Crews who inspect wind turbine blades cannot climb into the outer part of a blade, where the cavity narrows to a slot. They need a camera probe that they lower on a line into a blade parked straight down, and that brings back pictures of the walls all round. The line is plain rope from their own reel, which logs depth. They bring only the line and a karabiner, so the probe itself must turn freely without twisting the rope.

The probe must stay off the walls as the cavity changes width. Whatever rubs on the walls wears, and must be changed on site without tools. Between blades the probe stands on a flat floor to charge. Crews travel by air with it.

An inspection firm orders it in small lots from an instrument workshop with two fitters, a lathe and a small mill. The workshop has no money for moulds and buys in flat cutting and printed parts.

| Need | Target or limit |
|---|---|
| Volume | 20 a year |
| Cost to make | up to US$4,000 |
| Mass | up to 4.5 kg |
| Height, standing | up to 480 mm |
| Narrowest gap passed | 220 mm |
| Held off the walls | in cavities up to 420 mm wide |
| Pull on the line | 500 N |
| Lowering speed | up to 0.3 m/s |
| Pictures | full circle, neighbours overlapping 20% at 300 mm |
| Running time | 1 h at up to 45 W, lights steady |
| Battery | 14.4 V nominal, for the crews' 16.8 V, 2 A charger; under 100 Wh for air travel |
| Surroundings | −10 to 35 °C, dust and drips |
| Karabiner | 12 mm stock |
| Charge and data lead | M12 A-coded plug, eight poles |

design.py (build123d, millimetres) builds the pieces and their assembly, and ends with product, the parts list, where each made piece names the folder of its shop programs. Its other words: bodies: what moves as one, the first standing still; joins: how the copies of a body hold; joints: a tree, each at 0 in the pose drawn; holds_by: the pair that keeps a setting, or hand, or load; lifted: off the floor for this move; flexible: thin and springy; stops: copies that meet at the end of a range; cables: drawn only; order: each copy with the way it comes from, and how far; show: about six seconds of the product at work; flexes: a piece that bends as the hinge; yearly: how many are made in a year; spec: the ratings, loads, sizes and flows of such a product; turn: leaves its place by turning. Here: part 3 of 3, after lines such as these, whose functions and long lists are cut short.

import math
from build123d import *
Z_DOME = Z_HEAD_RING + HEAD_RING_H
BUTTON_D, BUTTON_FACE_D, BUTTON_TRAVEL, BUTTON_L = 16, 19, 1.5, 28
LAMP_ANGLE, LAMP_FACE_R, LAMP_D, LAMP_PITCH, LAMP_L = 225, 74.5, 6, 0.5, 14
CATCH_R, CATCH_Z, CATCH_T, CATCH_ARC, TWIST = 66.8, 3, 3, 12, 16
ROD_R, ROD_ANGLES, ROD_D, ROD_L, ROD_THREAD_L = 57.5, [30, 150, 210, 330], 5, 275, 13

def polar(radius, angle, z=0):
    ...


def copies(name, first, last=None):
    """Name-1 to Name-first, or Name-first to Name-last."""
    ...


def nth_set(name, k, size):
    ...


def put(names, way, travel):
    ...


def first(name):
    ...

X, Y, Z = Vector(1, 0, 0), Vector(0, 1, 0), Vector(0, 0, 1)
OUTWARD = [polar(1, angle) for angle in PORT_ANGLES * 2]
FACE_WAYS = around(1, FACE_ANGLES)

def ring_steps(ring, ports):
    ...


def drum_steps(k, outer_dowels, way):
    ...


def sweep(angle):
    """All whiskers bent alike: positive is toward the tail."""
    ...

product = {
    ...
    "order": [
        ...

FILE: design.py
        *[{"group": f"sleeve {k}", "steps": [first(f"Light sleeve-{k}"), put(f"Sleeve gasket-{2 * k - 1}", -Z, 10), put(f"Sleeve gasket-{2 * k}", Z, 10)]}
          for k in (1, 2)],
        {"group": "lower drum", "steps": drum_steps(1, copies("Dowel", 2), Z)},
        {"group": "tail ring", "steps": [
            *ring_steps("Tail ring-1", range(8)), put("Vent nut-1", -Y, 12), put("Vent-1", Y, 15), put("Ring gasket-1", -Z, 10)]},
        {"group": "lower band", "steps": [
            first("@lower drum"), put("@tail ring", -Z, 15), put(copies("Tail ring screw", 4), -Z, 40),
            put("Status lamp-1", polar(1, LAMP_ANGLE), 25), put("Lamp nut-1", polar(-1, LAMP_ANGLE), 15),
            put("@sleeve 1", Z, 70), put("Deck-1", Z, 15), put(copies("Deck screw", 6), Z, 15)]},
        *[{"group": f"camera {k + 1}", "steps": [
            first(f"Camera hood-{k + 1}"), put([f"Camera-{k + 1}", f"Distance sensor-{k + 1}"], -way, 25), put(nth_set("Camera screw", k, 6), -way, 15),
            put(f"Window pane-{k + 1}", way, 10)]} for k, way in enumerate(FACE_WAYS)],
        {"group": "camera section", "steps": [
            first("Camera housing-1"),
            *[put(nth_set("Window insert", k, 4) + nth_set("Panel insert", k, 4), way, 10) for k, way in enumerate(FACE_WAYS)],
            *[step for k, way in enumerate(FACE_WAYS) for step in (
                put([f"Hood gasket-{k + 1}", f"Panel gasket-{k + 1}"], way, 10),
                put([f"@camera {k + 1}"], way, 35), put(f"Face panel-{k + 1}", way, 10),
                put(nth_set("Window screw", k, 4) + nth_set("Panel screw", k, 4), way, 15))],
            put("Housing gasket-1", -Z, 10), put("Housing gasket-2", Z, 10)]},
        {"group": "upper drum", "steps": drum_steps(2, copies("Long dowel", 3, 4), -Z)},
        {"group": "upper band", "steps": [
            first("Deck-2"), put(copies("Hub standoff", 4), -Z, 25), put("@upper drum", Z, 30), put(copies("Deck screw", 7, 12), -Z, 15),
            put("@sleeve 2", Z, 75)]},
        {"group": "hub", "steps": [first("Hub board-1"), put("Harness grommet-1", -Z, 10)]},
        {"group": "head ring", "steps": [
            *ring_steps("Head ring-1", range(8, 16)), put(["Button-1", "Button plunger-1"], -Y, 35), put("Button nut-1", Y, 30),
            put("Port socket-1", -Y, 25), put("Socket nut-1", Y, 15), put("Port cap-1", Y, 15),
            put("Lock insert-1", Y, 10), put("Ring gasket-2", -Z, 10), put("Ring gasket-3", Z, 20)]},
        {"group": "tray", "steps": [
            first("Board tray-1"), put(copies("Tray standoff", 8), Y, 10), put(copies("Heat pad", 2), -Y, 10),
            put(["Computer-1", "Power board-1"], -Y, 10), put(copies("Board screw", 8), -Y, 15)]},
        {"group": "cradle", "steps": [first("Battery cradle-1"), put(copies("Strap insert", 2), Z, 10)]},
        {"group": "battery", "steps": [first("Battery-1"), put("Battery pad-1", Z, 10), put(copies("Battery pad", 2, 3), -Z, 10)]},
        *[{"group": f"tuft {k}", "steps": [first(f"Whisker-{k}"), put(f"Whisker stub-{k}", -way, 30)]} for k, way in enumerate(OUTWARD, 1)],
        first("Tail plate-1"), put(copies("Long dowel", 2), Z, 15), put("@swivel", Z, 10),
        put(copies("Rod foot", 4), Z, 45), put(copies("Foot screw", 4), -Z, 15), put(copies("Tie rod", 4), Z, 15),
        put("@lower band", Z, ROD_L + 25), put("@camera section", Z, 200), put("@upper band", Z, 90),
        # The leads are drawn up through the hub board as it goes in, and plugged into it while the drum is open
        put("@hub", Z, 70), put(copies("Hub screw", 4), Z, 65),
        put("Top deck-1", Z, 30), put(copies("Rod washer", 4), Z, 25), put(copies("Disc springs", 4), Z, 25), put(copies("Rod nut", 4), Z, 15),
        # The leads from below are plugged into the tray's boards while these stand free, those of the head ring above its rim
        put("@tray", Z, 20), put(copies("Tray screw", 2), Z, 15), put(copies("USB plug", 2), Z, 15),
        put("@head ring", Z, 120), put(copies("Head ring screw", 4), Z, 55), put("Network plug-1", Z, 15),
        put("@cradle", Z, 110), put(copies("Cradle screw", 4), Z, 85),
        put("@battery", Z, 100), put("Battery strap-1", Z, 40), put(copies("Strap screw", 2), Z, 15),
        {**put("Dome-1", Z, 85), "turn": {"at": [0, 0, Z_DOME], "axis": [0, 0, 1], "angle": -TWIST}}, put("Lock screw-1", Y, 15),
        *[put(f"@tuft {k}", way, 30) for k, way in enumerate(OUTWARD, 1)],
    ],
    "show": [
        {"move": {"button": BUTTON_TRAVEL}, "seconds": 0.3},
        {"move": {"button": 0}, "light": True, "seconds": 0.4},
        {"move": {**sweep(45), "spin": 100}, "seconds": 1.6},
        {"move": {**sweep(-30), "spin": 200}, "seconds": 1.6},
        {"move": {**sweep(-75), "spin": 290}, "seconds": 1.3},
        {"move": {**sweep(0), "spin": 360}, "seconds": 0.8},
    ],
    "spec": {
        "grams": 3500,
        "volts": 14.4, "watts": 45, "run_hours": 1,  # at most, with steady light dimmed to 45 percent; recording by flash takes 21 W
        "loads": [{"on": "Line eye-1", "newtons": 500, "way": [0, 0, -1]}],
    },
}
